Contract sprayers and large farms work fields that are too wet, steep or small for a tractor. They need a folding, crop-spraying quadcopter that two people can unload from a pickup, fill and send off. It flies a mapped route, must notice trees and poles in dust or at dusk, and returns every few minutes for liquid and fresh batteries. The operator changes drop size between crops from the remote control. At night the spraying equipment comes away from the flying part for washing.

Customers already own chargers and battery packs, and these must be used: 48 V, 20 Ah, 6.75 kg, 96 x 200 mm in the slot and 244 mm tall.

The craft works outdoors from 0 to 45 °C, in sun, dust, pesticide and liquid fertiliser, and is hosed down daily. We plan 10,000 a year.

| Item | Target or limit |
|---|---|
| Payload | 70 kg |
| Spray liquid on board | at least 50 L |
| Total flow | 30 L/min, pumps able to give 2 bar |
| Drop size | adjustable in flight, no parts changed |
| Take-off mass | at most 150 kg |
| Full thrust | at least 1.5 times loaded weight |
| Hover, fully loaded | at least 5 min, with a fifth of the charge left |
| Size in flight | at most 3.5 x 3.5 m |
| Size folded, propellers fitted | at most 1.6 x 1.3 x 1.0 m |
| Landing | 2 g at the mass limit, level on its feet |
| Obstacle sensing ahead | at least 80 m |
| Folding, and removing the spraying equipment | by hand, no tools |
| Cleaning | hose-down without harm to electronics |
| Works cost without batteries | at most 6,000 euros |

# The design

## What the load asks of four rotors

I allow 54 kg for the empty craft with batteries. With 70 kg of payload it takes off at 124 kg, so each rotor hovers at 124 x 9.81 / 4 = 304 N. I set full thrust at 540 N a rotor: 2,160 N in all, or 1.78 times the weight.

Endurance sizes the propeller. A 1,524 mm disc sweeps 1.82 m² and needs 2.5 kW of ideal power at 304 N. At 70 % efficiency that is 3.6 kW on the shaft. Four rotors, with 12 % electrical loss, draw 16.3 kW or 340 A. Two packs hold 40 Ah, which gives 7.1 min, or 5.7 min with a fifth left. One pack fails. So does a 1.2 m propeller, which needs 27 % more power and gives 4.5 min.

The arms stand 39° from the cross axis, which puts the discs on a square with about 53 mm between tips. Each rotor is tilted 4° about its arm. In hover this adds a side force of 21.2 N at 1.11 m, or 23.5 N m of yaw, to the 18 N m of rotor torque.

## Main choices

| Question | Chosen | Rejected, and why |
|---|---|---|
| Arm fold | sideways, on an upright pin | upward, on a level pin: the lock would carry the whole lift moment, 540 N x 0.583 m = 315 N m, or 7 kN on a 45 mm lever |
| Arm tube | aluminium 7075, 45 x 2 mm | wrapped composite: about 1.2 kg lighter over four arms, but dearer |
| Drop making | spinning discs, set by speed | pressure nozzles: drop size is tied to orifice and flow |
| Pump | flexible impeller, direct drive | centrifugal: does not prime itself, and flow varies with pressure |
| Tank | cross-shaped, under the platform | plain box between the legs: its fillers would lie under the batteries |
| Obstacle sensor | radar with a camera | camera alone: blind in dust and at dusk |

## From the rotor into the frame

The inner tube is worst loaded where it leaves the frame, 825 mm from the rotor: 540 x 0.825 = 445 N m. Its section modulus is 2,780 mm³, so it sees 160 MPa, a third of 7075's yield. The hinge rivets sit on the neutral axis.

Two cast shells clamp each pair of tubes. The tube levers on ribs 70 mm apart, which lifts the upper shell with 6.9 kN. The outer two M5 screws take about 3.7 kN each, against 6.4 kN at proof load, so their preload must lie between the two. At each frame corner four tight 8 mm pins carry the rotor's 342 N m at 3.6 kN each; the screws there only clamp.

## A hinge whose lock carries little

The outer arm's sleeve lies in a cradle on the knuckle, which takes the lift moment. A forged gate closes the open side. Its lever pulls past dead centre, and a spring plunger secures it. Front arms fold first, by 140°; rear arms follow by about 125° until their clips grip the front tubes. The blades fold on their own pivots.

## Motor and propeller

Hover needs 3.6 kW at 1,900 rpm, or 18 N m; full thrust needs about 31 N m at 2,530 rpm. The direct-drive motor is rated at 20 N m, with 50 peak. At 68 rpm/V it gives 0.14 N m/A, so hover takes 129 A a phase. The phase plug is rated at 150 A, with 380 peak. There is no reducer. Two 6004 bearings run on a fixed steel axle, and a circlip holds them against the lift.

Each blade is a hollow nylon moulding, closed by a welded skin. At about 0.34 kg it pulls 0.34 x 0.33 x 265² = 8 kN on its 10 mm bolt: 50 MPa in double shear, and about 360 MPa in bending, a third of its yield.

## Liquid, from filler to disc

The tank's wings carry the fillers 322 mm off centre, clear of the platform. Each pump moves about 5 cm³ a turn, so 3,000 rpm gives 15 L/min. At 2 bar the liquid takes 0.16 N m of the motor's 0.5; vane friction has the rest.

Each 76 mm disc hangs under a rear rotor. At 15 L/min and 4,800 rpm it takes 0.25 kg/s x 19 m/s x 0.038 m = 0.18 N m. That is for water: fertiliser of 1.4 kg/L takes 0.25 N m, and I allow 0.03 for the seal. A motor 54 mm long, rated at 0.18 N m, would have nothing left for either. Torque grows with length, so the motor is 94 mm long and rated at 0.3 N m; its heating must be tested at full flow. Its driver gives 300 W, which at 16,000 rpm leaves 0.15 N m beside the seal, or 3.7 L/min of water.

## Taking the module off

Four hand latches draw the module up against rubber buffers, each secured by a plunger. At full thrust the payload alone puts 70 x 2,160 / 124 / 4 = 305 N on each. One plug and two self-closing hose couplings free the rest. The atomizers can't go into series until each stalk sits without play in its socket, on a locking pin pulled by hand instead of its upper bolt, with its own plug and self-closing hose coupling, all to be tried by hand; this adds weight at the arm's end.

## Materials and processes at 10,000 a year

| Pieces | Material | Process and what it asks |
|---|---|---|
| Frame shells, knuckles, motor mounts, cases | aluminium A380 | die casting: even walls, draft, bores finished afterwards |
| Arm tubes; legs | 7075-T6; 6061-T6 | sawn and drilled |
| Side beams | 6061-T6 | extrusion, with the harness duct in the section |
| Gate; lever and propeller clamps | 7075-T6; 6061-T6 | forging, with draft; lever and clamps are then milled |
| Blades, feet, clips | PA6-GF30 | injection moulding |
| Pump bodies | PP-GF30 | injection moulding, slides for the ports |
| Hood, end caps, antenna posts | ASA | injection moulding; stands sun |
| Tank | HDPE | rotational moulding: 3 mm wall, generous radii |
| Module frame | 6061-T6 | mitred tube, welded, with riveted corner plates |

The rotor motors' stators and magnet rings, the pump and atomizer motors, bearings, sensors, connectors, valves and standard fasteners are bought.

## Leads and hoses through a folding arm

Power and signal leads run inside the tubes, and in the rear arms also the atomizer's lead and hose. They lie in waves, which give the 40 mm that folding draws out; a hose takes 30 more from its free bow over the tank. Controllers sit on the arms, so the three heavy phase leads stay short. Foam gaskets, 1.5 mm thick and squeezed to 1 mm, close the electronics.

## Assembly and service

Motors and controllers are closed and tested on the bench, then fitted to the arms. The arms go into the upper shells on a locating pin each, and the lower shells close over them. Side beams, battery bay, nose and hood follow. The module is built separately; the platform is latched on, then atomizers, propellers, batteries and caps. Four screws free a propeller; four from below and one plug free a motor.

## Check against the brief

| Target | Verdict |
|---|---|
| Payload 70 kg | thrust and the arm tubes' static strength allow it; fatigue at the tubes' holes to be worked out, hinge castings and flight to be tested |
| 50 L | met, about 60 L; at 1.4 kg/L only 50 L may be filled |
| 30 L/min, 2 bar | 2 x 15 L/min calculated; to be tested under pressure, with the disc motors' heating |
| Drop size in flight | by disc speed; drops to be tested |
| 150 kg | met, 124 to 128 kg |
| Thrust 1.5 | 1.72 to 1.78 calculated; to be tested with the customers' packs |
| Hover 5 min | 5.7 min calculated; to be tested |
| In flight 3.5 m | met, 3.1 m square |
| Folded | met, about 1.4 x 1.1 x 0.85 m |
| 2 g landing | leg and weld hold by calculation: 736 N a foot gives 152 MPa in the leg, which yields at about 276, and 86 MPa at its weld, where 6061 keeps about 115; corner plates, rails and feet to be tested |
| Sensing 80 m | radar rated to 100 m; to be tested |
| No tools | met for folding; the module with tank and pumps also comes off by hand, but the two front latches have no grip, so their effort is to be tested; missed for the two atomizers, which stay screwed under the rear arms |
| Hose-down | to be tested |
| 6,000 euros | not costed, which must be done before release; metal tubes, castings and mouldings serve it |
| Customers' packs | size fits; whether they give 170 A each in hover and 400 A at full thrust, and have a stop input, is still to be asked of the buyer |
| 0 to 45 °C, dust, spray liquids | not shown: drives to be run at 45 °C; paint, seals and hoses to be soaked in the liquids |
| Unloading by two | 27 to 29 kg each, or 20 to 22 without packs; to be tried |

Weak spots still open:

- The parts may add up to 58 kg. Hover then falls to about 5.4 min, or 5.1 at 45 °C; mass and propeller efficiency must be measured before release.
- At full thrust the tubes' bending alone narrows the tip gap to about 40 mm, and hinge play takes more, which must be worked out; the 3.5 m limit leaves room for longer arms.
- I estimate blade flutter at 2,900 rpm or more in moist nylon, against 2,530 at full thrust, or 2,660 at 45 °C. Flutter and root fatigue must be tested; a shortfall calls for thicker blade walls.
- A 2 g landing on two feet would overload the legs and their welds. Whether to cover that, with thicker legs and sockets, is a question to the buyer.
- The finest drops are limited to 7.4 L/min in total with water, and to less with denser liquid. If the buyer needs more, the 300 W driver and its supply must grow, and above about 13 L/min of water the motor too.
- Dose follows pump speed without a flow meter, so worn vanes shift it. Each pump's hose needs one.
- With four rotors, losing one means losing the craft, and up to 128 kg can fall on someone. The flight board is therefore still to be programmed to cut the packs when a rotor fails, and to keep route and landing place clear of paths, houses and a marked place for the crew. The distance is speed x (1 s + fall time) + 10 m, or 30 m at 10 m/s and 5 m up: the second is for noticing the failure, the 10 m for sliding on. Both must be tried over empty ground before the first flight near people. The crew must stay in their place while the rotors turn, and strips within that distance stay unsprayed.

The model doesn't have two changes called for above yet: it lacks the flow meters, and its atomizer stalks are still on their upper bolts, without their own plugs and self-closing hose couplings.

design.py (build123d, millimetres) builds the pieces and their assembly, and ends with product, the parts list, where each made piece names the folder of its shop programs. Its other words: bodies: what moves as one, the first standing still; joins: how the copies of a body hold; joints: a tree, each at 0 in the pose drawn; stops: copies that meet at the end of a range; cables: drawn only; order: each copy with the way it comes from, and how far; show: about six seconds of the product at work; yearly: how many are made in a year; spec: the ratings, loads, sizes and flows of such a product; drives: what moves each axis; tools: tool points with their payload; balances: it walks, flies, swims or balances. Part 1 of 5:

FILE: design.py
"""Folding crop-spraying quadcopter: a flight platform with four arms, latched onto a spray module with tank and legs.

+x is port, the nose points to -y, and the feet stand on z = 0.
"""

import math
from collections import defaultdict
from functools import cache

from build123d import *


# General
X, Y, Z = Vector(1, 0, 0), Vector(0, 1, 0), Vector(0, 0, 1)
SIDES = (1, -1)
CUT, COMMON = Mode.SUBTRACT, Mode.INTERSECT
DRAFT, CAST_DRAFT, CORE_DRAFT, FORGE_DRAFT = 1, 1.5, 2, 4
PITCH = {3: 0.5, 4: 0.7, 5: 0.8, 6: 1, 8: 1.25, 10: 1.5}
TAP_DRILL = {3: 2.5, 4: 3.3, 5: 4.2, 6: 5, 8: 6.8, 10: 8.5}
PIN_PRESS = 0.03
CLEAR = {3: 3.4, 4: 4.5, 5: 5.5, 6: 6.6, 8: 9, 10: 11}
SEAL_T, SEAL_GAP, SEAL_STOP_D = 1.5, 1, 5.4  # closed-cell EPDM foam, which each cover squeezes until it meets its stops
PLUNGER_D, PLUNGER_STROKE, PLUNGER_PLAY, FINE_D, FINE_PITCH, FINE_L = 5, 5, 0.4, 8, 0.75, 3.5  # safety catches and panel sockets, M8 x 0.75

# Platform frame: two crossbeams, each of two shells that clamp the arm tubes, and two side beams
ARM_Z, ROOT_X, ROOT_Y, ARM_ANGLE = 594, 115, 222, 39  # at this angle the four canted rotor discs lie on a square
ARM_D, ARM_WALL = 45, 2
BEAM_H, BEAM_WALL, BEAM_FLANK, BEAM_GAP, CROWN_H = 31, 3, 4, 0.5, 2
BEAM_OUT, BEAM_IN, BEAM_EAR, BEAM_END = 18, -56, -96, 137
LUG_END, LUG_HALF, TUBE_START = 55, 40, -25
ROOT_BOLTS_R, ROOT_BOLTS_V, ROOT_BOLT_SEAT, ROOT_BOSS_D = (-19, 46), 31, 9, 16
ROOT_RIBS, ROOT_RIB_T = (-19, 38.5, 51), 7  # the tube bears on these ribs
BEAM_WINDOW_D, SOCKET_X, FLOOR_HOLE, FLOOR_HOLE_D, ROOF_HOLE = 34, 50, (58, -21), 34, (68, -2)
DECK_SCREWS = [(s * 38, y) for s in SIDES for y in (-44, -6)]
END_SCREW, END_SCREWS_Y, END_SCREW_Z, END_PAD_Y, END_PAD_H, END_PAD_T = 8, (-60, -76), 8.5, -38, 26, 9
END_PINS_Y, END_PIN_Z, END_PIN_L = (-51, -85), 16.5, 12  # four tight pins a corner take a rotor's 342 N m, at 3.6 kN each
CLOCK_PIN_D, CLOCK_PIN_L = 5, 12  # it sets an arm's reach and roll before the shells close
SHEAR_PINS, SHEAR_PIN_D, SHEAR_PIN_L = [(55, BEAM_OUT - 8), (76, BEAM_IN + 8)], 8, 20  # they make the two shells bend as one beam
DECK_Z = ARM_Z + BEAM_H
SIDE_HALF, SIDE_X, SIDE_TOP, BEAD_Z = 187, 140, 620, 615
DUCT_X, DUCT_Z, DUCT_TOP, DUCT_WALL = 108, 522.5, 562, 2
# Handles and antenna posts
HANDLE_W, HANDLE_WALL, HANDLE_EDGE = 30, 3, 10
HANDLE_BACK, HANDLE_ARCH = [(203, -10), (202, 24, 12), (170, 40, 25), (140, 124, 22)], [(154, -10), (120, 96, 14)]
POST_AT, POST_EARS, POST_D, POST_TIP_D, POST_STEP, POST_H, POST_WALL, POST_FOOT = (3, 0), 23, 33, 27, 78, 126, 2, 4
# Batteries and their bay
PACK_W, PACK_L, PACK_Z, PACK_TOP, PACK_HEAD = 96, 200, 440, 684, 5
BAY_H, BAY_WALL, BAY_SCREW, BAY_PLAY = 36, 3, (123, 60), (0.45, 0.8)
TONGUE_W, TONGUE_T, TONGUE_ROOT, TONGUE_TOP, TONGUE_BARB = 15, 2.5, 490, 650, 3
# Module latches
LATCH_Y, LATCH_Z, LATCH_REACH, LATCH_T, STUD_D = 112, 572, 72, 3, 8
LATCH_GAP, LATCH_SHOULDER, LATCH_LOCK, GUIDE_PLAY = 1.2, 5, 24, 0.8
BUFFER_D, BUFFER_H, BUFFER_X = 12, 3, 130  # the hooks draw the module up against these
LATCH_HEEL, LATCH_HEEL_R, GRIP_SCREWS = (-7, -77), 8, [(-6, -48), (6, -48)]
GRIP_L, GRIP_W, GRIP_H = 100, 22, 11
# Nose: frame, hood, flight controller and hub board
NOSE_PLAN = [(42, -404, 22), (58, -362, 40), (58, -166, 22)]
DECK_T, RIM_H, NOSE_WALL = 5, 22, 2.5
WELL, WELL_DEPTH = (-44, 44, -388, -244), 78
OUTRIGGER = [(-50, -318), (-128, -382, 8), (-128, -414, 6), (-72, -414, 6), (-46, -372)]
HOOD_CROWN, HOOD_EDGE, HOOD_WALL = [(-410, 41), (-300, 56), (-160, 58)], 16, 2.5
HOOD_SCREWS, HOOD_SEAT = [(s * 50, y) for s in SIDES for y in (-350, -268)], 30
LAMP_W, LAMP_H = 40, 7
HUB_Y, HUB_Z, HUB_BOARD, HUB_SCREW, BOARD_T = -316, -68, (36, 60), (30, 54), 1.6
HUB_SOCKETS = [(x, y) for y in (26, 4, -18) for x in (-22, 0, 22)]
WELL_DRAINS_Y, DRAIN_D, SENSOR_LEAD_Y = (-374, -258), 8, -342
HUB_TERMINALS, WIRE_HOLE_D, PIN_HOLE_D = [(-8, 48), (8, 48)], 3, 1.5
FLIGHT_Y, FLIGHT_CASE, FLIGHT_H, FLIGHT_EAR, FLIGHT_BOARD, FLIGHT_SCREW = -290, (42, 58), 14.5, (50, 40), (38, 54), (33, 49)
FLIGHT_BOARD_Z, FLIGHT_SOCKETS, FLIGHT_JACKS = 5.5, [(-22, -36), (0, -36), (22, -36)], [(s * 32, y) for s in SIDES for y in (-14, 11, 36)]
CONNECTOR_D, CONNECTOR_H, CONNECTOR_HOLE_D, JACK_H, JACK_HOLE_D, LEAD_PLUG_L = 14, 20, 16, 18, 8, 20
# Radar drum and its head
RADAR_AT, RADOME_D, RADOME_L, RADOME_WALL, RADOME_SEAM = (-70, -450, 560), 90, 198, 2.5, 12
HEAD_SIDE = [(-47, 58, 7), (-47, -36, 8), (44, -62, 8), (70, -62, 7), (70, 62, 7)]
HEAD_W, HEAD_WALL, LENS_D, LENS_X, CAMERA_Z, FLOOD_Z = 58, 2.5, 18, -30, 32, -6
HEAD_SCREWS = [(x, y) for x in (-12, -46) for y in (43, 57)]
COVER_SCREWS = [(-42, 53), (-42, -32), (65, -57), (65, 57)]

# Arm: stations along the tube, from the root
HINGE_R, ESC_R, CLIP_R, MOTOR_R, CANT = 297, 695, 783, 880, 4
SOCKET_D, SOCKET_BORE = 53, 45.25
# Fold hinge: x along the arm from the pin, y toward the side to which it folds
PIN_Y, PIN_D, BUSH_D, BUSH_L = 17.2, 10, 12, 12  # a shoulder screw ISO 7379 in flanged bushes ISO 3547
KNUCKLE_START, KNUCKLE_FLARE, KNUCKLE_END, BARREL_R = -86, (-46, -28), 88, 32
CRADLE_START, CRADLE_R, SLEEVE_R, CRADLE_LIP, INNER_SEAT, OUTER_SEAT = -30, 27.5, 27.2, 10, -35, 11
EAR_IN, EAR_OUT, EAR_R, EAR_POCKET, EYE_H, EYE_R, EYE_BACK, EYE_NOSE = 28.5, 35, 14, 10, 27.3, 12.5, 3.8, 14.2
INNER_RIVET, OUTER_RIVET = -74, 42
GATE_X, GATE_W, LEVER_W, GATE_PIN_D, GATE_BACK, LOCK_DRAFT = 63, 16, 28, 5, 36, 2
GATE_PIVOT, LEVER_PIVOT, CATCH, CATCH_R = (0, -41), (17, 36), (0, 37), 4.5
GATE_OPEN, LEVER_OPEN, OVER_CENTRE, LEVER_TAIL = 130, 168, 191, 37
CABLE_WAY_D, CABLE_WAY_Y = 28, -7
# Speed controller
ESC_CASE, ESC_Z, ESC_ROOF, ESC_FINS, ESC_WALL, ESC_NOSE = (66, 35), 29, 57, 66, 2.5, (98, 27, 48)
ESC_SIDE_SCREW, ESC_BOLT_X, CHEEK_L, CHEEK_TOP, CHEEK_WALL, CHEEK_BOSS = (32, 44), 56, 72, 51, 3, 28
CHEEK_EYE, CHEEK_EYE_R = (-52, -33), 6
ESC_BOARD, ESC_SCREW, ESC_NOSE_SCREW, ESC_BOARD_T, ESC_BOARD_Z, FLOOR_T = (60, 27), (55, 21), (93, 22.5), 2, 51, 1.5
BRIDGES_X, SINK_X, SINK_Y, SINK_GAP = (-14, 12, 38), (-26, 50), (6, 25), 1.5  # the transistors and shunts lie under two lands of the case's roof
ESC_INLET_X, ESC_INLET_D, POWER_PLUG_D, BOLT_SLEEVE_D = -40, 24, 22, 6
PHASE_PITCH, PHASE_Z, PHASE_BARREL, PHASE_SCREW, PHASE_PLUG_T = 13, 38, (9, 14), (22.5, 4), 6
CLIP_W, CLIP_WALL, CLIP_LUG, CLIP_SCREW_Z, PRONG_L, PRONG_Z, STOW_REACH = 12, 3.5, 5, -34, 86, 15, 94
# Motor mount, end cap and fin
MOUNT_L, TOWER_L, TOWER_W, MOUNT_LOW, MOUNT_TOP = 40, 30, 28, -36, 82
MOTOR_SCREW, UNDER_SCREW, MOUNT_SCREW_X, CAP_SCREW_Z = (22, 35.5), (24, 22), 12, 29.5
FLANGE_W, FLANGE_T = 43, 6.5
INSERT_L, INSERT_WALL, LEAD_HOLE_D = 44, 4, 12
CAP_L, CAP_H, CAP_W, CAP_WALL, CAP_HOSE, CAP_LIP = 49, 42, 27, 2.2, (-15.5, 21), (0.8, 12)
FIN_SIDE, FIN_T, FIN_EYE, FOOTPLATE = [(28, 10), (26, -62, 20), (15, -86, 9)], 22, (-38, 16), (30, 27.5, 4)

# Motor: an outrunner on a fixed axle; z from the top of its mount
MOTOR_D, BASE_D, BASE_T, RING_Z, BELL_Z, BELL_TOP = 155, 150, 3.5, 10, 45, 52
STATOR_D, STATOR_BORE, STATOR_Z, STATOR_H, SLOTS, POLES, AIR_GAP, RING_BORE = 140, 100, 14, 26, 36, 42, 0.6, 148
AXLE_D, AXLE_FOOT_D, AXLE_HEAD_D, AXLE_SEAT, AXLE_TOP, AXLE_PRESS = 20, 24, 28, 3, 51.5, 0.04
BEARING_D, BEARING_W, BEARING_Z, SPACER_L, BEARING_PRESS = 42, 12, 18, 6, 0.02  # two bearings 6004-2RS C3 in an N7 bore, on a k5 axle
CIRCLIP_GROOVE_D, CIRCLIP_T = 19, 1.2  # DIN 471
HUB_BOLT, BASE_BOSS = (20, 20), 11

# Propeller. Blade rows: x from the pivot, leading edge, chord, thickness, pitch angle, rise.
PROP_D, PIVOT_R, PIVOT_D, ROOT_R, ROOT_T, ROOT_BLEND, PIVOT_L, ROOT_BUSH = 1524, 52, 10, 22, 17, 64, 30, (16, 16)
BLADE_ROWS = [(20, 19, 38, 16, 0, 0), (36, 19, 41, 16, 0, 0), (58, 22, 52, 15, 4, 0), (88, 27, 73, 14, 13, 2), (125, 35, 102, 13, 19, 6), (170, 38, 110, 12, 17, 10),
              (240, 37, 104, 11, 14, 16), (340, 33, 91, 9.5, 11, 25), (460, 27, 75, 7.5, 9, 37), (580, 20, 59, 5.5, 7, 49), (660, 13, 47, 4, 6, 57), (PROP_D / 2 - PIVOT_R, 0, 28, 2.5, 6, 62)]
BLADE_LAND, BLADE_CAMBER, BLADE_FOLD = 0.8, 0.035, 95
# The blade is cored from below, and closed by a skin that is let in flush and welded to a ledge and a spar
BLADE_WALL, SKIN_LEDGE, SPAR_T, SKIN_PLAY, BUSH_BOSS_D = 2.5, 3, 2.2, 0.1, 24
SKIN_FRONT = [(-20, 20, 18), (26, 20, 10), (44, 16.5, 20), (90, 24, 100), (140, 34, 150), (290, 32, 500), (520, 20, 10)]
SKIN_BACK = [(-20, -20, 18), (43, -20, 20), (140, -42, 100), (340, -26, 500), (520, -9, 10)]
SKIN_PLAN, SPAR_ANGLE = SKIN_BACK + SKIN_FRONT[::-1], 0.6
CLAMP_R, CLAMP_PARTING, BLADE_SEAT, CLAMP_BLOCK, CLAMP_T, CLAMP_ARCH, WASHER_T, FORGE_STOCK = 24, 10, 17, 28, 6, 17, 1, 1
ROTOR_ANGLES = {"front left": 34, "front right": 162, "rear left": 20, "rear right": 30}

# Tank of 60 L: a cross in plan, with a sump at the front, a step for the pumps at the rear and a shoulder under each rail
TANK_WALL, TANK_EDGE, SHOULDER_EDGE = 3, 16, 9
TANK_TOP, SHOULDER_TOP, STEP_Z, SUMP_Z = 432, 479, 222, 96
TANK_NOSE, TANK_TAIL, SUMP_BACK, WING_TIP = -306, 290, -150, 441
MARK_Z, MARK_HALF, MARK_R, MARK_DEPTH = 290, 45, 10, 1.5  # a level mark, moulded into the front
WING_ROOT, WING_SLOPE = (176, 240), 17
WING_END = (WING_TIP + 20, WING_ROOT[1] + (WING_TIP + 20 - WING_ROOT[0]) * math.tan(math.radians(WING_SLOPE)))
TANK_PLAN = [(94, TANK_NOSE), (118, -262), (118, -178, 30), (392, -104), (WING_TIP, -50), (WING_TIP, 50), (392, 104), (118, 178, 30), (118, 250), (96, TANK_TAIL)]
TANK_FRONT = [(26, 60), (*WING_ROOT, 25), WING_END, (WING_END[0], 500)]
TANK_SIDE = [(-330, 348), (-274, TANK_TOP), (262, TANK_TOP), (318, 348), (318, STEP_Z), (95, STEP_Z, 25), (35, 148), (SUMP_BACK, 148, 8), (SUMP_BACK, SUMP_Z), (-204, SUMP_Z), (-330, 198)]
SHOULDER_FRONT, SHOULDER_HALF = [(103, 400), (232, 400), (148, SHOULDER_TOP), (103, SHOULDER_TOP)], 130
FILLER_X, NECK_D, NECK_TOP, NECK_EDGE, MOUTH_D = 322, 184, 480, 6, 160

# Module frame and legs
RAIL, RAIL_WALL, RAIL_X, RAIL_Y, RAIL_Z = 40, 1.5, 120, 212, 480
GUIDE_D, GUIDE_Y, TANK_SCREW_Y, NUT_FLANGE = 8, 160, (30, 90), 1
CORNER_T, CORNER_OUT, CORNER_IN = 4, 24, -46  # a plate under each mitre spreads its leg's moment into the rails' side walls
CORNER_RIVET, CORNER_HOLE_D = (36, 10), 5.2
STUD_THREAD, STUD_THREAD_L, STUD_L, STUD_NECK, STUD_HEAD = 6, 16, 50, 5.5, (12, 2.5)
LEG_D, LEG_WALL, LEG_LEAN, LEG_START, LEG_SOCKET_D, LEG_SOCKET_L, LEG_BOLT = 30, 1.5, 25, 14, 35, 76, 32
TEE_Z, TEE_L, TEE_BOLT, SLEEVE_D, BOLT_FLAT, STUB_D, STUB_L, STUB_BOLT = 222, 56, 40, 37, 19.5, 29, 62, 46
CROSSBAR_D, CROSSBAR_WALL, CROSSBAR_SEAT, SADDLE_L, SADDLE_SCREW, SADDLE_POCKETS = 22, 2, 24, 44, (32, 24), (-27, 0, 27)
FOOT_R, FOOT_L, FOOT_SOCKET, FOOT_SEAT, FOOT_BOLT, FOOT_LOW_BOLT, FOOT_BORE, CLAMP_GAP = 20, 46, 112, 20, 94, 36, 31.4, 0.25
FILLER_CAP_D, FILLER_CAP_Z, FILLER_CAP_H, FILLER_PITCH, GASKET_T = 216, 462, 24, 4, 4
FILLER_PLAY = 1.2  # over the crests of the neck's moulded thread
# Spray system
OUTLET_Y, OUTLET_DROP, OUTLET_L, OUTLET_BARB_X, LEVEL_Y = -182, 19, 84, 9.5, -170
TANK_PORT_D, TANK_PORT_SCREW, TANK_PORT_FLANGE, PORT_GASKET = 22, 32, 6, (31, 3)
COUPLING_Y, COUPLING_Z, COUPLING_D, COUPLING_HALF, COUPLING_OFFSET = 226, 320, 20, 42, (20, 13)
PUMP_X, PUMP_Y, PUMP_Z, PUMP_SCREW_R, PUMP_SCREW_ANGLES = 36, 150, 186, 25, (90, 210, 330)
CHAMBER_R, CHAMBER_Z, PUMP_H, PUMP_CAM, PORT_X, PORT_Z, PORT_L, VANES, PUMP_SHAFT_D = 18, 7, 37, 2, 11.5, 22, 42, 8, 8
BARB_D, SUCTION_BARB_D, BARB_WALL, BARB_L, HOSE_END_L = 10, 13, 1.7, 17, 14
VANE_PRESS, VANE_ROOT_R, VANE_T, IMPELLER_HUB_D, HUB_RECESS = 1, 10, (4.6, 3.2), 11.5, 0.6
BRACKET_T, BRACKET_BEND, BRACKET_HALF, BRACKET_DROP, BRACKET_FLANGE, BRACKET_SCREW = 2, 2.5, 88, 70, 52, (77, (18, 42))
SPRAY_Z, SPRAY_BOX, SPRAY_EAR, SPRAY_H, SPRAY_BOARD, SPRAY_SCREW, SPRAY_BOARD_Z = 310, (56, 38), 66, 20, (51, 33), (46, 28), 8
SPRAY_SOCKETS = [(x, -16) for x in (-33, -11, 11, 33)]
# Atomizer: z along its stalk, from the underside of the motor mount
STALK_LEAN, STALK_D, STALK_NECK_D, STALK_WALL, STALK_TAPER, STALK_PLAY = 9, 39.5, 32, 2.5, 0.01, 0.5
STALK_TOP, STALK_SOCKET, STALK_STEP, STALK_END, STALK_BOLTS = -8, -56, -150, -200, (-36, -187)
HOUSING_TOP, HOUSING_D, NOSE_Z, NOSE_D, NOSE_END, HOUSING_EAR = -174, 47, -320, 39, -368, -36
INLET_Z, INLET_Y, VALVE_Y, DISC_Z, DISC_D, DISC_VANES, DISC_SEAT = -348, -26, -35, -385, 76, 24, 8
DISC_MOTOR_L = 94
DISC_SHAFT_D, DISC_STUB_D, DISC_SEAL_D, DISC_COUNTERBORE = 8, 5, 14, 6.5  # the overhung shaft runs well under its whirling speed

# Standard fasteners by size: head diameter, head height, key; a nut's width across flats, hexagon and whole height
HEADS = {"ISO4762": {3: (5.5, 3, 2.5), 4: (7, 4, 3), 5: (8.5, 5, 4)},
         "ISO7380": {3: (5.7, 1.65, 2), 4: (7.6, 2.2, 2.5), 5: (9.5, 2.75, 3), 8: (14, 4.4, 5)},
         "ISO10642": {4: (8.96, 0, 2.5), 5: (11.2, 0, 3)},
         "TAPPING": {2.9: (5.5, 2.4, 2), 3.5: (6.6, 2.9, 2.5), 4.2: (8, 3.5, 3)}}
NUTS = {4: (7, 3.2, 5), 6: (10, 5.2, 7), 8: (13, 6.8, 9.2)}

# Harness: diameters, and each lead's lane through the fold hinge (toward the fold, up) and past the controller's bolts (left, up)
POWER_D, PHASE_D, PAYLOAD_D, MOTOR_LEAD_D, SIGNAL_D, COAX_D, HOSE_D, SUCTION_D, BEND = 7, 6, 6, 5, 4, 2, 13, 16, 3.1
LANES = {"plus": ((-2, 7), (-6, 7.5)), "minus": ((0, -1), (6, 7.5)), "signal": ((-9, 9.8), (0, 14)), "atomizer": ((-14.5, 6), (-12, -6)), "hose": ((-10, -4.8), (0, -10))}
DUCT_LANES = {"signal": (114, 544), "atomizer": (122, 544), "payload": (131, 532)}
# Lanes through the nose well's seal: x (on both sides), height, diameter
WELL_LANES = {"front signal": (12, -2, SIGNAL_D), "signal": (12, 4, SIGNAL_D), "atomizer": (6, 6, MOTOR_LEAD_D), "payload": (0, 1, PAYLOAD_D), "packs": (0, -6, SIGNAL_D), "supply": (5, -11, SIGNAL_D),
              "front": (1.7, 14, COAX_D), "rear": (5, 13, COAX_D), "cellular": (8.2, 12, COAX_D)}
# Leads and hoses lie in waves, which give the 40 mm that folding draws out; a hose takes 30 more from its free bow over the tank.
# The hoses have a spiral in their wall, and bend to a radius of 25 without a kink
WAVE_PITCH, WAVE_SWAY, HOSE_WAVE_PITCH = 32, 11, 66
RED, BLACK = "#a3161c plastic", "black rubber"


# ---------------------------------------------------------------- Features

def level(z):
    return Plane.XY.offset(z)


def front(y):
    """A plane for sketches in x and z; it faces -y."""
    return Plane.XZ.offset(-y)


def side(x):
    """A plane for sketches in y and z; it faces +x."""
    return Plane.YZ.offset(x)


def corners(a, b):
    return [(a, b), (-a, b), (-a, -b), (a, -b)]


def polar(r, angle, centre=(0, 0)):
    return centre[0] + r * math.cos(math.radians(angle)), centre[1] + r * math.sin(math.radians(angle))


def mirrored(points):
    """The whole outline from its right half."""
    return [*points, *[(-p[0], *p[1:]) for p in reversed(points) if p[0]]]


def outline(points, r=0, inset=0):
    """A polygon with rounded corners; a point's third number is its own radius. inset moves every side inward."""
    spots, radii = [Vector(*p[:2]) for p in points], [p[2] if len(p) > 2 else r for p in points]
    if sum(a.cross(b).Z for a, b in zip(spots, spots[1:] + spots[:1])) < 0:
        spots, radii = spots[::-1], radii[::-1]
    bends = []
    for before, at, after, radius in zip(spots[-1:] + spots, spots, spots[1:] + spots[:1], radii):
        a, b = (at - before).normalized(), (after - at).normalized()
        turn = math.atan2(a.cross(b).Z, a.dot(b))
        inward, way = Z.cross(a + b).normalized(), math.copysign(1, turn)
        at += inward * (inset / math.cos(turn / 2))
        radius = max(radius - inset * way, 0) if radius else 0
        reach = radius * abs(math.tan(turn / 2))
        bends.append((at - a * reach, at + inward * (way * radius * (1 / math.cos(turn / 2) - 1)), at + b * reach) if radius else (at,))
    edges = []
    for bend, following in zip(bends, bends[1:] + bends[:1]):
        if len(bend) > 1:
            edges.append(Edge.make_three_point_arc(*bend))
        if (following[0] - bend[-1]).length > 1e-6:
            edges.append(Edge.make_line(bend[-1], following[0]))
    return Face(Wire(edges))


def oblong(x0, x1, y0, y1, r=0, inset=0):
    return outline([(x0, y0), (x1, y0), (x1, y1), (x0, y1)], r, inset)


def prism(sketch, plane, height, draft=0, both=False):
    """The sketch raised from the plane (lowered, if height is negative); it narrows by the draft."""
    with BuildPart() as feature:
        extrude(sketch, abs(height), dir=Z, taper=draft)
        if both or height < 0:
            mirror(about=Plane.XY, mode=Mode.ADD if both else Mode.REPLACE)
    return feature.part.moved(plane.location)


def block(x0, x1, y0, y1, z0, z1):
    return Solid.make_box(abs(x1 - x0), abs(y1 - y0), abs(z1 - z0), Plane((min(x0, x1), min(y0, y1), min(z0, z1))))


def rod(d, start, way, length, draft=0):
    """A round boss or hole; it narrows by the draft."""
    plane = Plane(start, z_dir=way)
    return Solid.make_cone(d / 2, d / 2 - length * math.tan(math.radians(draft)), length, plane) if draft else Solid.make_cylinder(d / 2, length, plane)


def turned(profile, plane=Plane.XY):
    """The (radius, z) profile revolved about the plane's z."""
    return Solid.revolve(Plane.XZ * outline(profile), 360, Axis.Z).moved(plane.location)


def ring(bore, outside, z0, z1, plane=Plane.XY):
    return turned([(bore / 2, z0), (outside / 2, z0), (outside / 2, z1), (bore / 2, z1)], plane)


def hole(at, way, d, depth, **more):
    return {"at": Vector(at), "along": Vector(way), "d": d, "depth": depth, **more}


def tapped(at, way, size, depth):
    return hole(at, way, TAP_DRILL[size], depth + 3 * PITCH[size], tap=size, tap_depth=depth)


def reamed(at, way, d, depth):
    return hole(at, way, round(d - 0.2, 1), depth, ream=d)


def fine_tapped(at, way, wall):
    return hole(at, way, FINE_D - FINE_PITCH, wall + 3, tap=FINE_D, pitch=FINE_PITCH, tap_depth=wall + 1.5)


def drill(holes):
    """Cuts drilled, tapped, reamed and countersunk holes from the piece that is being built."""
    cutters = []
    for h in holes:
        r, depth = h.get("ream", h["d"]) / 2, h["depth"]
        mouth, sink = h.get("tap", 2 * r) / 2, h.get("countersink", 0) / 2
        profile = [(0, -0.5), (sink, -0.5), (sink, 0), (mouth, sink - mouth)] if sink else [(0, -0.5), (mouth, -0.5)]
        if "tap" in h:
            profile += [(mouth, h["tap_depth"]), (r, h["tap_depth"])]
        cutters.append(turned([*profile, (r, depth), (0, depth + 0.6 * r)], Plane(h["at"], z_dir=h["along"])))
    add(cutters, mode=CUT)


def tube(outside, wall, length, holes):
    """A sawn tube along z from 0, with its holes."""
    with BuildPart() as piece:
        with BuildSketch():
            Circle(outside / 2)
            Circle(outside / 2 - wall, mode=CUT)
        extrude(amount=length)
        if holes:
            drill(holes)
    return piece.part


def other_hand(part):
    with BuildPart() as piece:
        add(part)
        mirror(about=Plane.XZ, mode=Mode.REPLACE)
    return piece.part


# ---------------------------------------------------------------- Platform

def at_root(r, v, s=1):
    """A place on the crossbeam, r along the arm and v across it."""
    x, y = polar(v, ARM_ANGLE + 90, polar(r, ARM_ANGLE, (ROOT_X, 0)))
    return s * x, y


ROOT_BOLTS = [at_root(r, k * ROOT_BOLTS_V, s) for s in SIDES for r in ROOT_BOLTS_R for k in SIDES]
HANDLE_SCREW = at_root(ROOT_BOLTS_R[0], -ROOT_BOLTS_V)
POST_SCREWS = [at_root(POST_AT[0] + k * POST_EARS, POST_AT[1], s) for s in SIDES for k in SIDES]
SHELL_HOLES = [
    *[tapped((s * BEAM_END, y, END_SCREW_Z), -s * X, END_SCREW, END_PAD_T + 3.5) for s in SIDES for y in END_SCREWS_Y],
    *[hole((s * x, y, BEAM_GAP), Z, SHEAR_PIN_D, SHEAR_PIN_L / 2) for s in SIDES for x, y in SHEAR_PINS],
    *[hole((s * BEAM_END, y, END_PIN_Z), -s * X, SHEAR_PIN_D, END_PAD_T + 2) for s in SIDES for y in END_PINS_Y],
]
UPPER_SHELL_HOLES = [
    *SHELL_HOLES,
    *[tapped((x, y, BEAM_GAP), Z, 5, BEAM_H + 2 if y == HANDLE_SCREW[1] else 20) for x, y in ROOT_BOLTS],
    *[tapped((x, y, BEAM_H), -Z, 5, 10) for x, y in DECK_SCREWS],
    *[tapped((x, y, BEAM_H), -Z, 4, 10) for x, y in POST_SCREWS],
    *[reamed((*at_root(*POST_AT, s), BEAM_H), -Z, CLOCK_PIN_D - PIN_PRESS, CLOCK_PIN_L) for s in SIDES],
]


def crossbeam_windows():
    """The seats of the two tubes and the cable windows, which lie on the split."""
    seats = [rod(ARM_D, (*at_root(TUBE_START - 1, 0, s), 0), (s * polar(1, ARM_ANGLE)[0], polar(1, ARM_ANGLE)[1], 0), LUG_END - TUBE_START + 4) for s in SIDES]
    return [*seats, rod(BEAM_WINDOW_D, (0, BEAM_OUT + 3, 0), -Y, 10), *[rod(BEAM_WINDOW_D, (s * SOCKET_X, BEAM_IN - 3, 0), Y, 10) for s in SIDES]]


def end_pad(x):
    """The square face on which a side beam bears, from inside the wall out to x."""
    return block(math.copysign(BEAM_END - 1.5, x), x, BEAM_EAR + 5, END_PAD_Y, BEAM_GAP, END_PAD_H)


@cache
def crossbeam_casting(upper):
    nose = (BEAM_OUT - polar(LUG_HALF, ARM_ANGLE)[0]) / polar(1, ARM_ANGLE)[1]
    flank = (BEAM_END - at_root(0, -LUG_HALF)[0]) / polar(1, ARM_ANGLE)[0]
    plan = mirrored([(*at_root(nose, LUG_HALF), 20), (*at_root(LUG_END, LUG_HALF), 9), (*at_root(LUG_END, -LUG_HALF), 9), (*at_root(flank, -LUG_HALF), 2),
                     (BEAM_END, BEAM_EAR, 5), (102, BEAM_EAR, 6), (86, BEAM_IN, 6)])
    height, roof = BEAM_H - BEAM_GAP, BEAM_H - BEAM_WALL
    r0, r1, v0, v1 = ROOT_BOLTS_R[1] - ROOT_BOSS_D / 2, LUG_END - BEAM_WALL / 2, ROOT_BOLTS_V - ROOT_BOSS_D / 2, LUG_HALF - BEAM_WALL / 2
    corner_boss = [(r0, v0, 6), (r1, v0, 0), (r1, v1, 7.5), (r0, v1, 0)]
    with BuildPart() as inside:
        for r in ROOT_RIBS:
            rib = [at_root(min(r + a, LUG_END - 1), v) for a, v in corners(ROOT_RIB_T / 2, ROOT_BOLTS_V)]
            add(prism(outline(rib), level(roof), BEAM_GAP - roof, CAST_DRAFT))
        for k in SIDES:
            add(rod(ROOT_BOSS_D - 1, (*at_root(ROOT_BOLTS_R[0], k * ROOT_BOLTS_V), roof), -Z, roof - BEAM_GAP, CAST_DRAFT))
            add(prism(outline([(*at_root(r, k * v), radius) for r, v, radius in corner_boss]), level(roof), BEAM_GAP - roof, CAST_DRAFT))
        x0, x1, y0, y1 = BEAM_END - END_PAD_T - 0.4, BEAM_END - BEAM_WALL / 2, BEAM_EAR + BEAM_WALL / 2, END_PINS_Y[0] + 6.5
        add(prism(outline([(x0, y0), (x1, y0, 3.5), (x1, y1 + 9), (x0, y1, 4)]), level(roof), BEAM_GAP - roof, CAST_DRAFT))
        x, y = at_root(ROOT_BOLTS_R[0], ROOT_BOLTS_V)
        add(prism(oblong(x - 7.2, x, y, BEAM_OUT - 1.5), level(roof), BEAM_GAP - roof, CAST_DRAFT))
        for x, y in SHEAR_PINS:
            wall, free = y + math.copysign(6.5, y), y - math.copysign(8, y)
            add(prism(outline([(x - 8, wall), (x + 8, wall), (x + 8, free, 7), (x - 8, free, 7)]), level(roof), BEAM_GAP - roof, CAST_DRAFT))
        if upper:
            add([rod(11, (x, y, roof), -Z, 4.5, 4) for x, y in DECK_SCREWS + POST_SCREWS if x > 0])
            add(rod(11, (*at_root(*POST_AT), roof), -Z, roof - ARM_D / 2 - 0.3, 4))
        mirror(about=Plane.YZ)
    with BuildPart() as piece:
        add(prism(outline(plan), level(BEAM_GAP), height, CAST_DRAFT))
        fillet(piece.faces().sort_by(Axis.Z)[-1].edges(), 2)
        add(prism(outline(plan, inset=BEAM_FLANK), level(BEAM_GAP), height - BEAM_WALL, CORE_DRAFT), mode=CUT)
        if upper:
            for s in SIDES:
                band = [at_root(r, v, s) for r, v in ((ROOT_RIBS[1] - 4, -21), (LUG_END - 1, -21), (LUG_END - 1, 21), (ROOT_RIBS[1] - 4, 21))]
                add(prism(outline(band, 3), level(BEAM_H - 2.5), CROWN_H + 2.5, 10))  # it bears the arm's lift
        add([inside.part, *[end_pad(s * BEAM_END) for s in SIDES]])
        add([*crossbeam_windows(), *[rod(SHEAR_PIN_D - 0.5, (s * x, y, BEAM_GAP), Z, roof - 2, CORE_DRAFT) for s in SIDES for x, y in SHEAR_PINS]], mode=CUT)
        (x, y), d = (ROOF_HOLE, 10) if upper else (FLOOR_HOLE, FLOOR_HOLE_D)
        add([rod(d, (s * x, y, roof), Z, BEAM_WALL, 5) for s in SIDES], mode=CUT)
        if upper:
            for x, y in ROOT_BOLTS:
                add([rod(3.9, (x, y, BEAM_GAP), Z, 16, CAST_DRAFT), rod(3.9 if y == HANDLE_SCREW[1] else 9, (x, y, BEAM_H), -Z, BEAM_H - 18, CORE_DRAFT)], mode=CUT)
        else:
            add([rod(10.6, (x, y, BEAM_H), -Z, BEAM_H - ROOT_BOLT_SEAT, CORE_DRAFT) for x, y in ROOT_BOLTS], mode=CUT)
            add([rod(6.3, (x, y, BEAM_GAP), Z, ROOT_BOLT_SEAT, 2.5) for x, y in ROOT_BOLTS], mode=CUT)
    return piece.part


def finished(casting, holes):
    with BuildPart() as piece:
        add(casting)
        drill(holes)
    return piece.part


def make_upper_crossbeam():
    return finished(crossbeam_casting(True), UPPER_SHELL_HOLES)


def make_lower_crossbeam():
    return finished(crossbeam_casting(False), SHELL_HOLES)


SIDE_BEAM_HOLES = [
    *[hole((SIDE_X, ARM_Z + k * END_SCREW_Z, s * (ROOT_Y + y)), -X, END_SCREW + 0.4, 4) for s in SIDES for k in SIDES for y in END_SCREWS_Y],
    *[hole((SIDE_X, ARM_Z + k * END_PIN_Z, s * (ROOT_Y + y)), -X, SHEAR_PIN_D, 4) for s in SIDES for k in SIDES for y in END_PINS_Y],
    *[hole((SIDE_X, LATCH_Z, s * LATCH_Y), -X, 6.1, 4) for s in SIDES],
    *[hole((SIDE_X, LATCH_Z - LATCH_LOCK, s * LATCH_Y), -X, PLUNGER_D + PLUNGER_PLAY, 4) for s in SIDES],
    *[hole((BAY_SCREW[0], DUCT_TOP, s * BAY_SCREW[1]), -Y, 3.3, 4) for s in SIDES],
    hole((RAIL_X, DUCT_Z, -GUIDE_Y), Y, GUIDE_D + GUIDE_PLAY, 4),
]


def side_beam_section():
    """A web with a bead at the top and the harness duct at the bottom."""
    with BuildSketch() as section:
        add(outline([(DUCT_X, DUCT_Z, 2), (SIDE_X, DUCT_Z, 2), (SIDE_X, BEAD_Z, 0), (SIDE_X + 3, BEAD_Z), (SIDE_X + 3, SIDE_TOP), (BEAM_END, SIDE_TOP), (BEAM_END, DUCT_TOP), (DUCT_X, DUCT_TOP, 2)], 0.8))
        add(oblong(DUCT_X + DUCT_WALL, BEAM_END, DUCT_Z + DUCT_WALL, DUCT_TOP - DUCT_WALL, 1), mode=CUT)
    return section.face()


def make_side_beam():
    with BuildPart() as piece:
        extrude(side_beam_section(), SIDE_HALF, both=True)
        drill(SIDE_BEAM_HOLES)
    return piece.part


def handle_body(inset):
    top = HANDLE_BACK[-1][1] + 10
    with BuildPart() as body:
        extrude(Plane.XZ * outline(mirrored(HANDLE_BACK), inset=inset), HANDLE_W, both=True)
        extrude(Plane.YZ * outline(mirrored([(HANDLE_W / 2 + 0.3, -20), (HANDLE_W / 2 - 2, top)]), inset=inset), 300, both=True, mode=COMMON)
        fillet([e for e in sharp_edges(body.part) if e.bounding_box().max.Z > 0], HANDLE_EDGE - inset)
        split(bisect_by=Plane.XY)
    return body.part


def handle_arch():
    return prism(outline(mirrored(HANDLE_ARCH)), Plane.XZ, HANDLE_W / 2 + 4, both=True)


def make_handle():
    reach = ROOT_Y + HANDLE_SCREW[1]
    with BuildPart() as room:
        add(handle_body(HANDLE_WALL))
        add([rod(17, (s * reach, 0, 50), -Z, 50, DRAFT) for s in SIDES], mode=CUT)
        add([prism(oblong(x - 1.2, x + 1.2, -20, 20), level(124), -26, 0.6) for x in (-100, -55, 55, 100)], mode=CUT)
    with BuildPart() as piece:
        add(handle_body(0))
        add([room.part, handle_arch()], mode=CUT)
        add([rod(11.4, (s * reach, 0, 50), -Z, 46, DRAFT) for s in SIDES], mode=CUT)
        add([rod(5.7, (s * reach, 0, 0), Z, 5, DRAFT) for s in SIDES], mode=CUT)
    return piece.part


def post_notch():
    return prism(outline(mirrored([(3, -1), (2.5, 7, 2)])), front(10), -12)


def make_antenna_post():
    def skin(w):
        return turned([(0, 0), (POST_D / 2 - w, 0), (POST_D / 2 - 1 - w, POST_STEP - w / 2), (POST_TIP_D / 2 - w, POST_STEP + 3 - w / 2), (POST_TIP_D / 2 - 0.6 - w, POST_H - w, 3.5 - w), (0, POST_H - w)])
    with BuildPart() as piece:
        add(prism(outline([(POST_EARS + 6, -5), (POST_EARS + 6, 5), (0, 23, 19), (-POST_EARS - 6, 5), (-POST_EARS - 6, -5), (0, -23, 19)], 6), Plane.XY, POST_FOOT, 2))
        add(skin(0))
        add([skin(POST_WALL), post_notch()], mode=CUT)
        add([rod(CLEAR[4], (s * POST_EARS, 0, 0), Z, POST_FOOT, 0.6) for s in SIDES], mode=CUT)
    return piece.part


def make_battery_bay():
    half_w, half_l = SOCKET_X + PACK_W / 2 + BAY_PLAY[0], PACK_L / 2 + BAY_PLAY[1]
    with BuildPart() as piece:
        add(prism(oblong(-half_w, half_w, -half_l, half_l, 1, -BAY_WALL), Plane.XY, BAY_H, 0.7))
        add(prism(oblong(-BAY_SCREW[0] - 9, BAY_SCREW[0] + 9, -BAY_SCREW[1] - 20, BAY_SCREW[1] + 20, 6), Plane.XY, 3, 2))
        for x, y in corners(half_w + 2, BAY_SCREW[1] + 12) + corners(half_w + 2, BAY_SCREW[1] - 12):
            loft([level(3) * oblong(x, x * 1.27, y - 1.3, y + 1.3), level(BAY_H - 4) * oblong(x, x * 1.02, y - 0.9, y + 0.9)])
        for s in SIDES:
            cell = oblong(s * (2 * SOCKET_X - half_w), s * half_w, -half_l, half_l, 0.6, -0.45)
            add(prism(cell, level(BAY_H), -BAY_H, 0.7), mode=CUT)
        add([rod(4.6, (x, y, 0), Z, 3) for x, y in corners(*BAY_SCREW)], mode=CUT)
    return piece.part


HOOK_R = LATCH_REACH + STUD_D / 2
# The hook's jaw is a ramp that lifts the stud onto its flat seat.
LATCH_OUTLINE = [(-11, 11, 10), (-15, -20, 20), (-15, -85, LATCH_HEEL_R), (14, -85, 3), (14, -HOOK_R - 0.6, 1.5), (3, -HOOK_R, 20),
                 (-4, -HOOK_R, 3.6), (-4, -67.3, 3.6), (15, -64.5, 2), (15, -20, 20), (11, 11, 10)]
LATCH_EYE = [(0, 0, STUD_D + 0.2)]
LATCH_HOLES = [*[tapped((x, y, LATCH_T), -Z, 3, 5) for x, y in GRIP_SCREWS], fine_tapped((0, -LATCH_LOCK, LATCH_T), -Z, LATCH_T)]


def make_module_latch():
    return finished(plate(LATCH_OUTLINE, LATCH_EYE, LATCH_T), LATCH_HOLES)


def make_latch_grip():
    plan = [(-15, -GRIP_W / 2, 7), (35, -GRIP_W / 2 - 2, 30), (GRIP_L - 15, -7, 6), (GRIP_L - 15, 7, 6), (35, GRIP_W / 2 + 2, 30), (-15, GRIP_W / 2, 7)]
    with BuildPart() as piece:
        add(prism(outline(plan), Plane.XY, GRIP_H, 2))
        fillet(piece.faces().sort_by(Axis.Z)[-1].edges(), 3)
        add(prism(outline(plan, inset=2.2), Plane.XY, GRIP_H - 2.2, 2), mode=CUT)
        for x, _ in GRIP_SCREWS:
            add(rod(7.4, (x, 0, GRIP_H - 1), -Z, GRIP_H - 1, DRAFT))
            add(rod(3.7, (x, 0, 0), Z, GRIP_H, 0.6), mode=CUT)
    return piece.part


NOSE_HOLES = [
    *[tapped((x, FLIGHT_Y + y, DECK_T), -Z, 3, 7) for x, y in corners(*FLIGHT_EAR)],
    *[tapped((x, HUB_Y + y, HUB_Z), -Z, 3, 6) for x, y in corners(*HUB_SCREW)],
    hole((0, WELL[3], -BEAM_H), -Y, BEAM_WINDOW_D, 6),
    *[hole((0, y, -WELL_DEPTH), Z, DRAIN_D, 4) for y in WELL_DRAINS_Y],
    hole((WELL[0], SENSOR_LEAD_Y, -BEAM_H), X, LEAD_HOLE_D, 6),
]


@cache
def nose_casting():
    with BuildPart() as piece:
        add(prism(outline(mirrored(NOSE_PLAN)), Plane.XY, RIM_H, CAST_DRAFT))
        add(prism(outline(OUTRIGGER), Plane.XY, DECK_T, 3))
        add(prism(outline(mirrored(NOSE_PLAN), inset=NOSE_WALL), level(RIM_H), DECK_T - RIM_H, 2.5), mode=CUT)
        add(prism(oblong(*WELL, 14), Plane.XY, -WELL_DEPTH, CAST_DRAFT))
        fillet(piece.faces().sort_by(Axis.Z)[0].edges(), 4)
        add(prism(oblong(*WELL, 14, NOSE_WALL), level(DECK_T), NOSE_WALL - DECK_T - WELL_DEPTH, CAST_DRAFT), mode=CUT)
        add([rod(7.6, (x, HUB_Y + y, NOSE_WALL - WELL_DEPTH), Z, WELL_DEPTH - NOSE_WALL + HUB_Z, 3) for x, y in corners(*HUB_SCREW)])
        add([rod(6.2, (x, -ROOT_Y - y, DECK_T), -Z, DECK_T, 4) for x, y in DECK_SCREWS], mode=CUT)
        for x, y in HOOD_SCREWS:
            add([rod(9.4, (x, y, RIM_H), Z, HOOD_SEAT - RIM_H, CAST_DRAFT), prism(oblong(x * 0.88, x * 1.15, y - 6, y + 6, 1), level(DECK_T), RIM_H - DECK_T, CAST_DRAFT)])
            add([rod(7.6, (x, y, 0), Z, HOOD_SEAT - 3, CAST_DRAFT), rod(3.6, (x, y, HOOD_SEAT), -Z, 3, 4)], mode=CUT)
        add([rod(5.1, (RADAR_AT[0] + x, RADAR_AT[1] + y, DECK_T), -Z, DECK_T, 4) for x, y in HEAD_SCREWS], mode=CUT)
    return piece.part


def make_nose_frame():
    return finished(nose_casting(), NOSE_HOLES)


HOOD_Z = RIM_H + SEAL_GAP


def hood_body(inset):
    with BuildPart() as body:
        add(prism(outline(mirrored(NOSE_PLAN), inset=inset), level(HOOD_Z), 45, 3))
        with BuildSketch(Plane.YZ):
            with BuildLine():
                crown = ThreePointArc(*[(y, z - inset) for y, z in HOOD_CROWN])
                Polyline(crown @ 1, (HOOD_CROWN[-1][0], 0), (HOOD_CROWN[0][0], 0), crown @ 0)
            make_face()
        extrude(amount=100, both=True, mode=COMMON)
        fillet([e for e in sharp_edges(body.part) if e.center().Z > HOOD_Z + 1], HOOD_EDGE - inset)
    return body.part


def lamp_window():
    return prism(outline(mirrored([(LAMP_W / 2 + 1, HOOD_Z - 1), (LAMP_W / 2, HOOD_Z + LAMP_H, 2)])), front(NOSE_PLAN[0][1] - 3), -12)


def make_hood():
    with BuildPart() as room:
        add(hood_body(HOOD_WALL))
        add([rod(6.2, (x, y, HOOD_SEAT + 28), -Z, 28, 0.6) for x, y in HOOD_SCREWS], mode=CUT)
    with BuildPart() as piece:
        add(hood_body(0))
        add([room.part, lamp_window()], mode=CUT)
        add([rod(2.4, (x, y, HOOD_SEAT), Z, 13 if y < FLIGHT_Y else 19, 0.5) for x, y in HOOD_SCREWS], mode=CUT)
    return piece.part


def make_hood_gasket():
    return gasket(mirrored(NOSE_PLAN), 3.2)


FLIGHT_CASE_HOLES = [
    *[tapped((x, y, FLIGHT_BOARD_Z), Z, 3, 5.5) for x, y in corners(*FLIGHT_SCREW)],
    *[hole((x, y, FLIGHT_H), -Z, d, 3) for spots, d in ((FLIGHT_SOCKETS, CONNECTOR_HOLE_D), (FLIGHT_JACKS, JACK_HOLE_D)) for x, y in spots],
]


@cache
def flight_casting():
    w, l = FLIGHT_CASE
    with BuildPart() as piece:
        add(prism(oblong(-w, w, -l, l, 7), Plane.XY, FLIGHT_H, CAST_DRAFT))
        add([prism(oblong(-FLIGHT_EAR[0] - 4, FLIGHT_EAR[0] + 4, s * FLIGHT_EAR[1] - 5, s * FLIGHT_EAR[1] + 5, 3), Plane.XY, 3, 4) for s in SIDES])
        add([prism(oblong(x - 1.3, x + 1.3, FLIGHT_SOCKETS[0][1] + 13, l - 6, 1), level(FLIGHT_H), 7, 3) for x in range(-16, 17, 8)])
        add([rod(7.4, (x, y, 0), -Z, SEAL_GAP, 10) for x, y in corners(*FLIGHT_EAR)])
        add(prism(oblong(-w, w, -l, l, 7, 2), Plane.XY, FLIGHT_H - 2, 2.5), mode=CUT)
        add([rod(7.6, (x, y, FLIGHT_H - 2), -Z, FLIGHT_H - 2 - FLIGHT_BOARD_Z, 3) for x, y in corners(*FLIGHT_SCREW)])
        add([rod(3.9, (x, y, 3), -Z, 3 + SEAL_GAP, 4) for x, y in corners(*FLIGHT_EAR)], mode=CUT)
    return piece.part


def make_flight_case():
    return finished(flight_casting(), FLIGHT_CASE_HOLES)


def plate(points, holes, thickness):
    """A flat blank with round holes (x, y, diameter)."""
    with BuildPart() as piece:
        with BuildSketch():
            add(outline(points))
            for x, y, d in holes:
                with Locations((x, y)):
                    Circle(d / 2, mode=CUT)
        extrude(amount=thickness)
    return piece.part


def gasket(points, width, holes=()):
    """A foam frame inside an outline, at its free thickness."""
    with BuildPart() as piece:
        add(plate(points, holes, SEAL_T))
        extrude(outline([(x, y, max(r, width + 2)) for x, y, r in points], inset=width), SEAL_T, dir=Z, mode=CUT)
    return piece.part


FLIGHT_FLOOR = mirrored([(42, -58, 7), (42, -46, 1), (54, -46, 3), (54, -34, 3), (42, -34, 1), (42, 34, 1), (54, 34, 3), (54, 46, 3), (42, 46, 1), (42, 58, 7)])
FLIGHT_FLOOR_HOLES = [(x, y, CLEAR[3]) for x, y in corners(*FLIGHT_EAR)]


def make_flight_floor():
    return plate(FLIGHT_FLOOR, FLIGHT_FLOOR_HOLES, FLOOR_T)


def make_flight_gasket():
    return gasket([(x, y, 7) for x, y in corners(*FLIGHT_CASE)], 4)


CONNECTOR_PINS, JACK_PINS = [polar(4, a) for a in range(0, 360, 60)], [(0, 0), *corners(2.54, 2.54)]


def board(half, screw, sockets=(), jacks=(), holes=(), thickness=BOARD_T):
    pins = [(x + a, y + b, PIN_HOLE_D) for spots, pattern in ((sockets, CONNECTOR_PINS), (jacks, JACK_PINS)) for x, y in spots for a, b in pattern]
    return plate([(x, y, 3) for x, y in corners(*half)], [*[(x, y, 3.2) for x, y in corners(*screw)], *pins, *holes], thickness)


def make_flight_board():
    return board(FLIGHT_BOARD, FLIGHT_SCREW, FLIGHT_SOCKETS, FLIGHT_JACKS)


def make_hub_board():
    return board(HUB_BOARD, HUB_SCREW, HUB_SOCKETS, holes=[(x, y, WIRE_HOLE_D) for x, y in HUB_TERMINALS])


HEAD_TOP = DECK_Z - RADAR_AT[2]

HEAD_HOLES = [
    *[tapped((x, y, HEAD_TOP), -Z, 4, 9) for x, y in HEAD_SCREWS],
    *[tapped((-HEAD_W - SEAL_GAP, y, z), X, 3, 8) for y, z in COVER_SCREWS],
    *[hole((LENS_X, HEAD_SIDE[0][0], z), Y, LENS_D + 0.25, 5) for z in (CAMERA_Z, FLOOD_Z)],
    fine_tapped((-20, HEAD_SIDE[-1][0] - 0.85, 30), -Y, HEAD_WALL + 0.5),
]


@cache
def head_casting():
    rim = side(-HEAD_W)
    with BuildPart() as room:
        add(prism(outline(HEAD_SIDE, inset=HEAD_WALL), rim, HEAD_W - 3, CAST_DRAFT))
        add([prism(oblong(y - math.copysign(4.4, y), 2 * y, z - math.copysign(4.4, z), 2 * z, 4), side(0), -HEAD_W, DRAFT) for y, z in COVER_SCREWS], mode=CUT)
    with BuildPart() as piece:
        add(prism(outline(HEAD_SIDE), rim, HEAD_W, CAST_DRAFT))
        fillet(piece.faces().sort_by(Axis.X)[-1].edges(), 2.5)
        add(prism(oblong(-53, -5, 36, 63, 3), level(HEAD_TOP - 6.5), 6.5, 4))
        add(rod(RADOME_D + 0.2, (-3, 0, 0), X, 3, 2))
        add(turned([(RADOME_D / 2 - 6, 0), (RADOME_D / 2 - RADOME_WALL - 0.1, 0), (RADOME_D / 2 - RADOME_WALL - 0.35, 8), (RADOME_D / 2 - 5.5, 8)], Plane.YZ))
        add(room.part, mode=CUT)
        add([rod(SEAL_STOP_D, (-HEAD_W, y, z), -X, SEAL_GAP, 10) for y, z in COVER_SCREWS])
        add([rod(d, (-3, 0, z), X, 3, 4) for z, d in ((-20, 4.9), (0, 14), (20, 4.9))], mode=CUT)
    return piece.part


def make_sensor_head():
    return finished(head_casting(), HEAD_HOLES)


def make_head_cover():
    with BuildPart() as piece:
        add(prism(outline(HEAD_SIDE), Plane.XY, -2.5, 4))
        add([prism(oblong(-26, 56, z - 1.3, z + 1.3, 1), level(-2.5), -5, 4) for z in range(-28, 45, 9)])
        add([rod(3.8, (y, z, -2.5), Z, 2.5, 4) for y, z in COVER_SCREWS], mode=CUT)
    return piece.part


def make_head_gasket():
    return gasket(HEAD_SIDE, 10, [(y, z, SEAL_STOP_D) for y, z in COVER_SCREWS])


def make_radome():
    r, w, taper, seam = RADOME_D / 2, RADOME_WALL, 2, RADOME_L - RADOME_SEAM
    with BuildPart() as piece:
        revolve(Plane.XZ * outline([(r - w, 0), (r, 0), (r - taper + 0.2, seam), (r - taper - 0.4, seam), (r - taper - 0.6, RADOME_L, 6), (0, RADOME_L), (0, RADOME_L - w), (r - taper - w - 0.3, RADOME_L - w, 6 - w)]), Axis.Z)
    return piece.part


# ---------------------------------------------------------------- Arm

INNER_TUBE_L = HINGE_R + INNER_SEAT - TUBE_START
OUTER_START = HINGE_R + OUTER_SEAT
OUTER_TUBE_L = MOTOR_R + MOUNT_L - 1 - OUTER_START


def radial(z, angle, d, outside=ARM_D, depth=5):
    return hole((*polar(outside / 2, angle), z), (*polar(-1, angle), 0), d, depth)


# In a tube's own frame z runs outward along the arm and y is up.
INNER_TUBE_HOLES = [
    *[radial(HINGE_R + INNER_RIVET - TUBE_START, a, 5.1) for a in (0, 180)],  # on the neutral axis
    radial(POST_AT[0] - TUBE_START, 90, CLOCK_PIN_D + 0.05),
]
OUTER_TUBE_HOLES = [
    *[radial(OUTER_RIVET - OUTER_SEAT, a, 5.1) for a in (-CANT, 180 + CANT)],
    *[radial(r + s * x - OUTER_START, a, d) for r, x, d in ((ESC_R, ESC_BOLT_X, BOLT_SLEEVE_D), (MOTOR_R, MOUNT_SCREW_X, CLEAR[4])) for s in SIDES for a in (0, 180)],
    radial(ESC_R + ESC_INLET_X - OUTER_START, 90, ESC_INLET_D, depth=9),
    radial(MOTOR_R - OUTER_START, 270, LEAD_HOLE_D),
]
INSERT_D = ARM_D - 2 * ARM_WALL - 0.2
INSERT_HOLES = [*[tapped((k * INSERT_D / 2, 0, INSERT_L / 2 + s * MOUNT_SCREW_X), -k * X, 4, 6.5) for s in SIDES for k in SIDES], radial(INSERT_L / 2, 270, LEAD_HOLE_D, INSERT_D, 7)]


def make_inner_tube():
    return tube(ARM_D, ARM_WALL, INNER_TUBE_L, INNER_TUBE_HOLES)


def make_outer_tube():
    return tube(ARM_D, ARM_WALL, OUTER_TUBE_L, OUTER_TUBE_HOLES)


def make_tube_insert():
    return tube(INSERT_D, INSERT_WALL, INSERT_L, INSERT_HOLES)


def cored_socket(mouth, floor):
    """A tube socket as cast, along x: a lead-in, then a tapered bore with stock for the drill."""
    way, r = math.copysign(1, floor - mouth), SOCKET_BORE / 2
    return turned([(0, mouth), (r + 0.8, mouth), (r - 0.3, mouth + 1.1 * way), (r - 0.3 - abs(floor - mouth) * 0.018, floor - 0.4 * way), (0, floor - 0.4 * way)], Plane.YZ)


def drafted_lug(sketch, x0, x1):
    """A lug of the knuckle between x0 and x1, with draft both ways from the parting at y = 0."""
    return prism(sketch, side(x0), x1 - x0) & prism(oblong(x0, x1, -80, 80), Plane.XZ, 20, 3, both=True)


KNUCKLE_HOLES = [
    reamed((0, PIN_Y, EAR_OUT), -Z, PIN_D, 2 * EAR_OUT + 1),
    reamed((GATE_X + LEVER_W / 2, *GATE_PIVOT), -X, GATE_PIN_D - PIN_PRESS, LEVER_W + 1),
    *[hole((INNER_RIVET, s * SOCKET_D / 2, 0), -s * Y, 5.1, 7) for s in SIDES],
    hole((GATE_X, -BARREL_R, 0), Y, PLUNGER_D + PLUNGER_PLAY, 6),
]


def knuckle_cradle():
    lean = math.tan(math.radians(CORE_DRAFT))
    with BuildPart() as cradle:
        with BuildSketch(side(CRADLE_START - 5)):
            add(outline([(-SLEEVE_R, -CRADLE_R * (1 - lean), CRADLE_R - 0.1), (CRADLE_LIP, -CRADLE_R - CRADLE_LIP * lean), (CRADLE_LIP, CRADLE_R + CRADLE_LIP * lean), (-SLEEVE_R, CRADLE_R * (1 - lean), CRADLE_R - 0.1)]))
            add(outline([(CRADLE_LIP, -CRADLE_R - CRADLE_LIP * lean), (40, -CRADLE_R - 40 * lean), (40, CRADLE_R + 40 * lean), (CRADLE_LIP, CRADLE_R + CRADLE_LIP * lean)]))
        extrude(amount=130)
        split(bisect_by=Plane((CRADLE_START, 0, 0), z_dir=(1, lean, 0)))
        add(prism(oblong(GATE_X - 8, GATE_X + 8, -3, 3, 1), front(1 - SLEEVE_R), 1.5, 10))  # clears the stub of the sleeve's ingate
    return cradle.part


def knuckle_ear(z, height):
    return prism(outline([(-45, 0), (-36, -13, 4), (36, -13, 4), (44, 0), (42, CRADLE_LIP, 4), (EAR_R - 4, PIN_Y + EAR_R, EAR_R), (3 - EAR_R, PIN_Y + EAR_R, EAR_R), (-41, 15, 4)]), level(z), height)


def knuckle_throat():
    return rod(40, (INNER_SEAT - 1, 0, 0), X, 9, 3)


def ear_pocket():
    return oblong(-EAR_R - 2, EAR_R + 2, -EAR_IN, EAR_IN, 6)
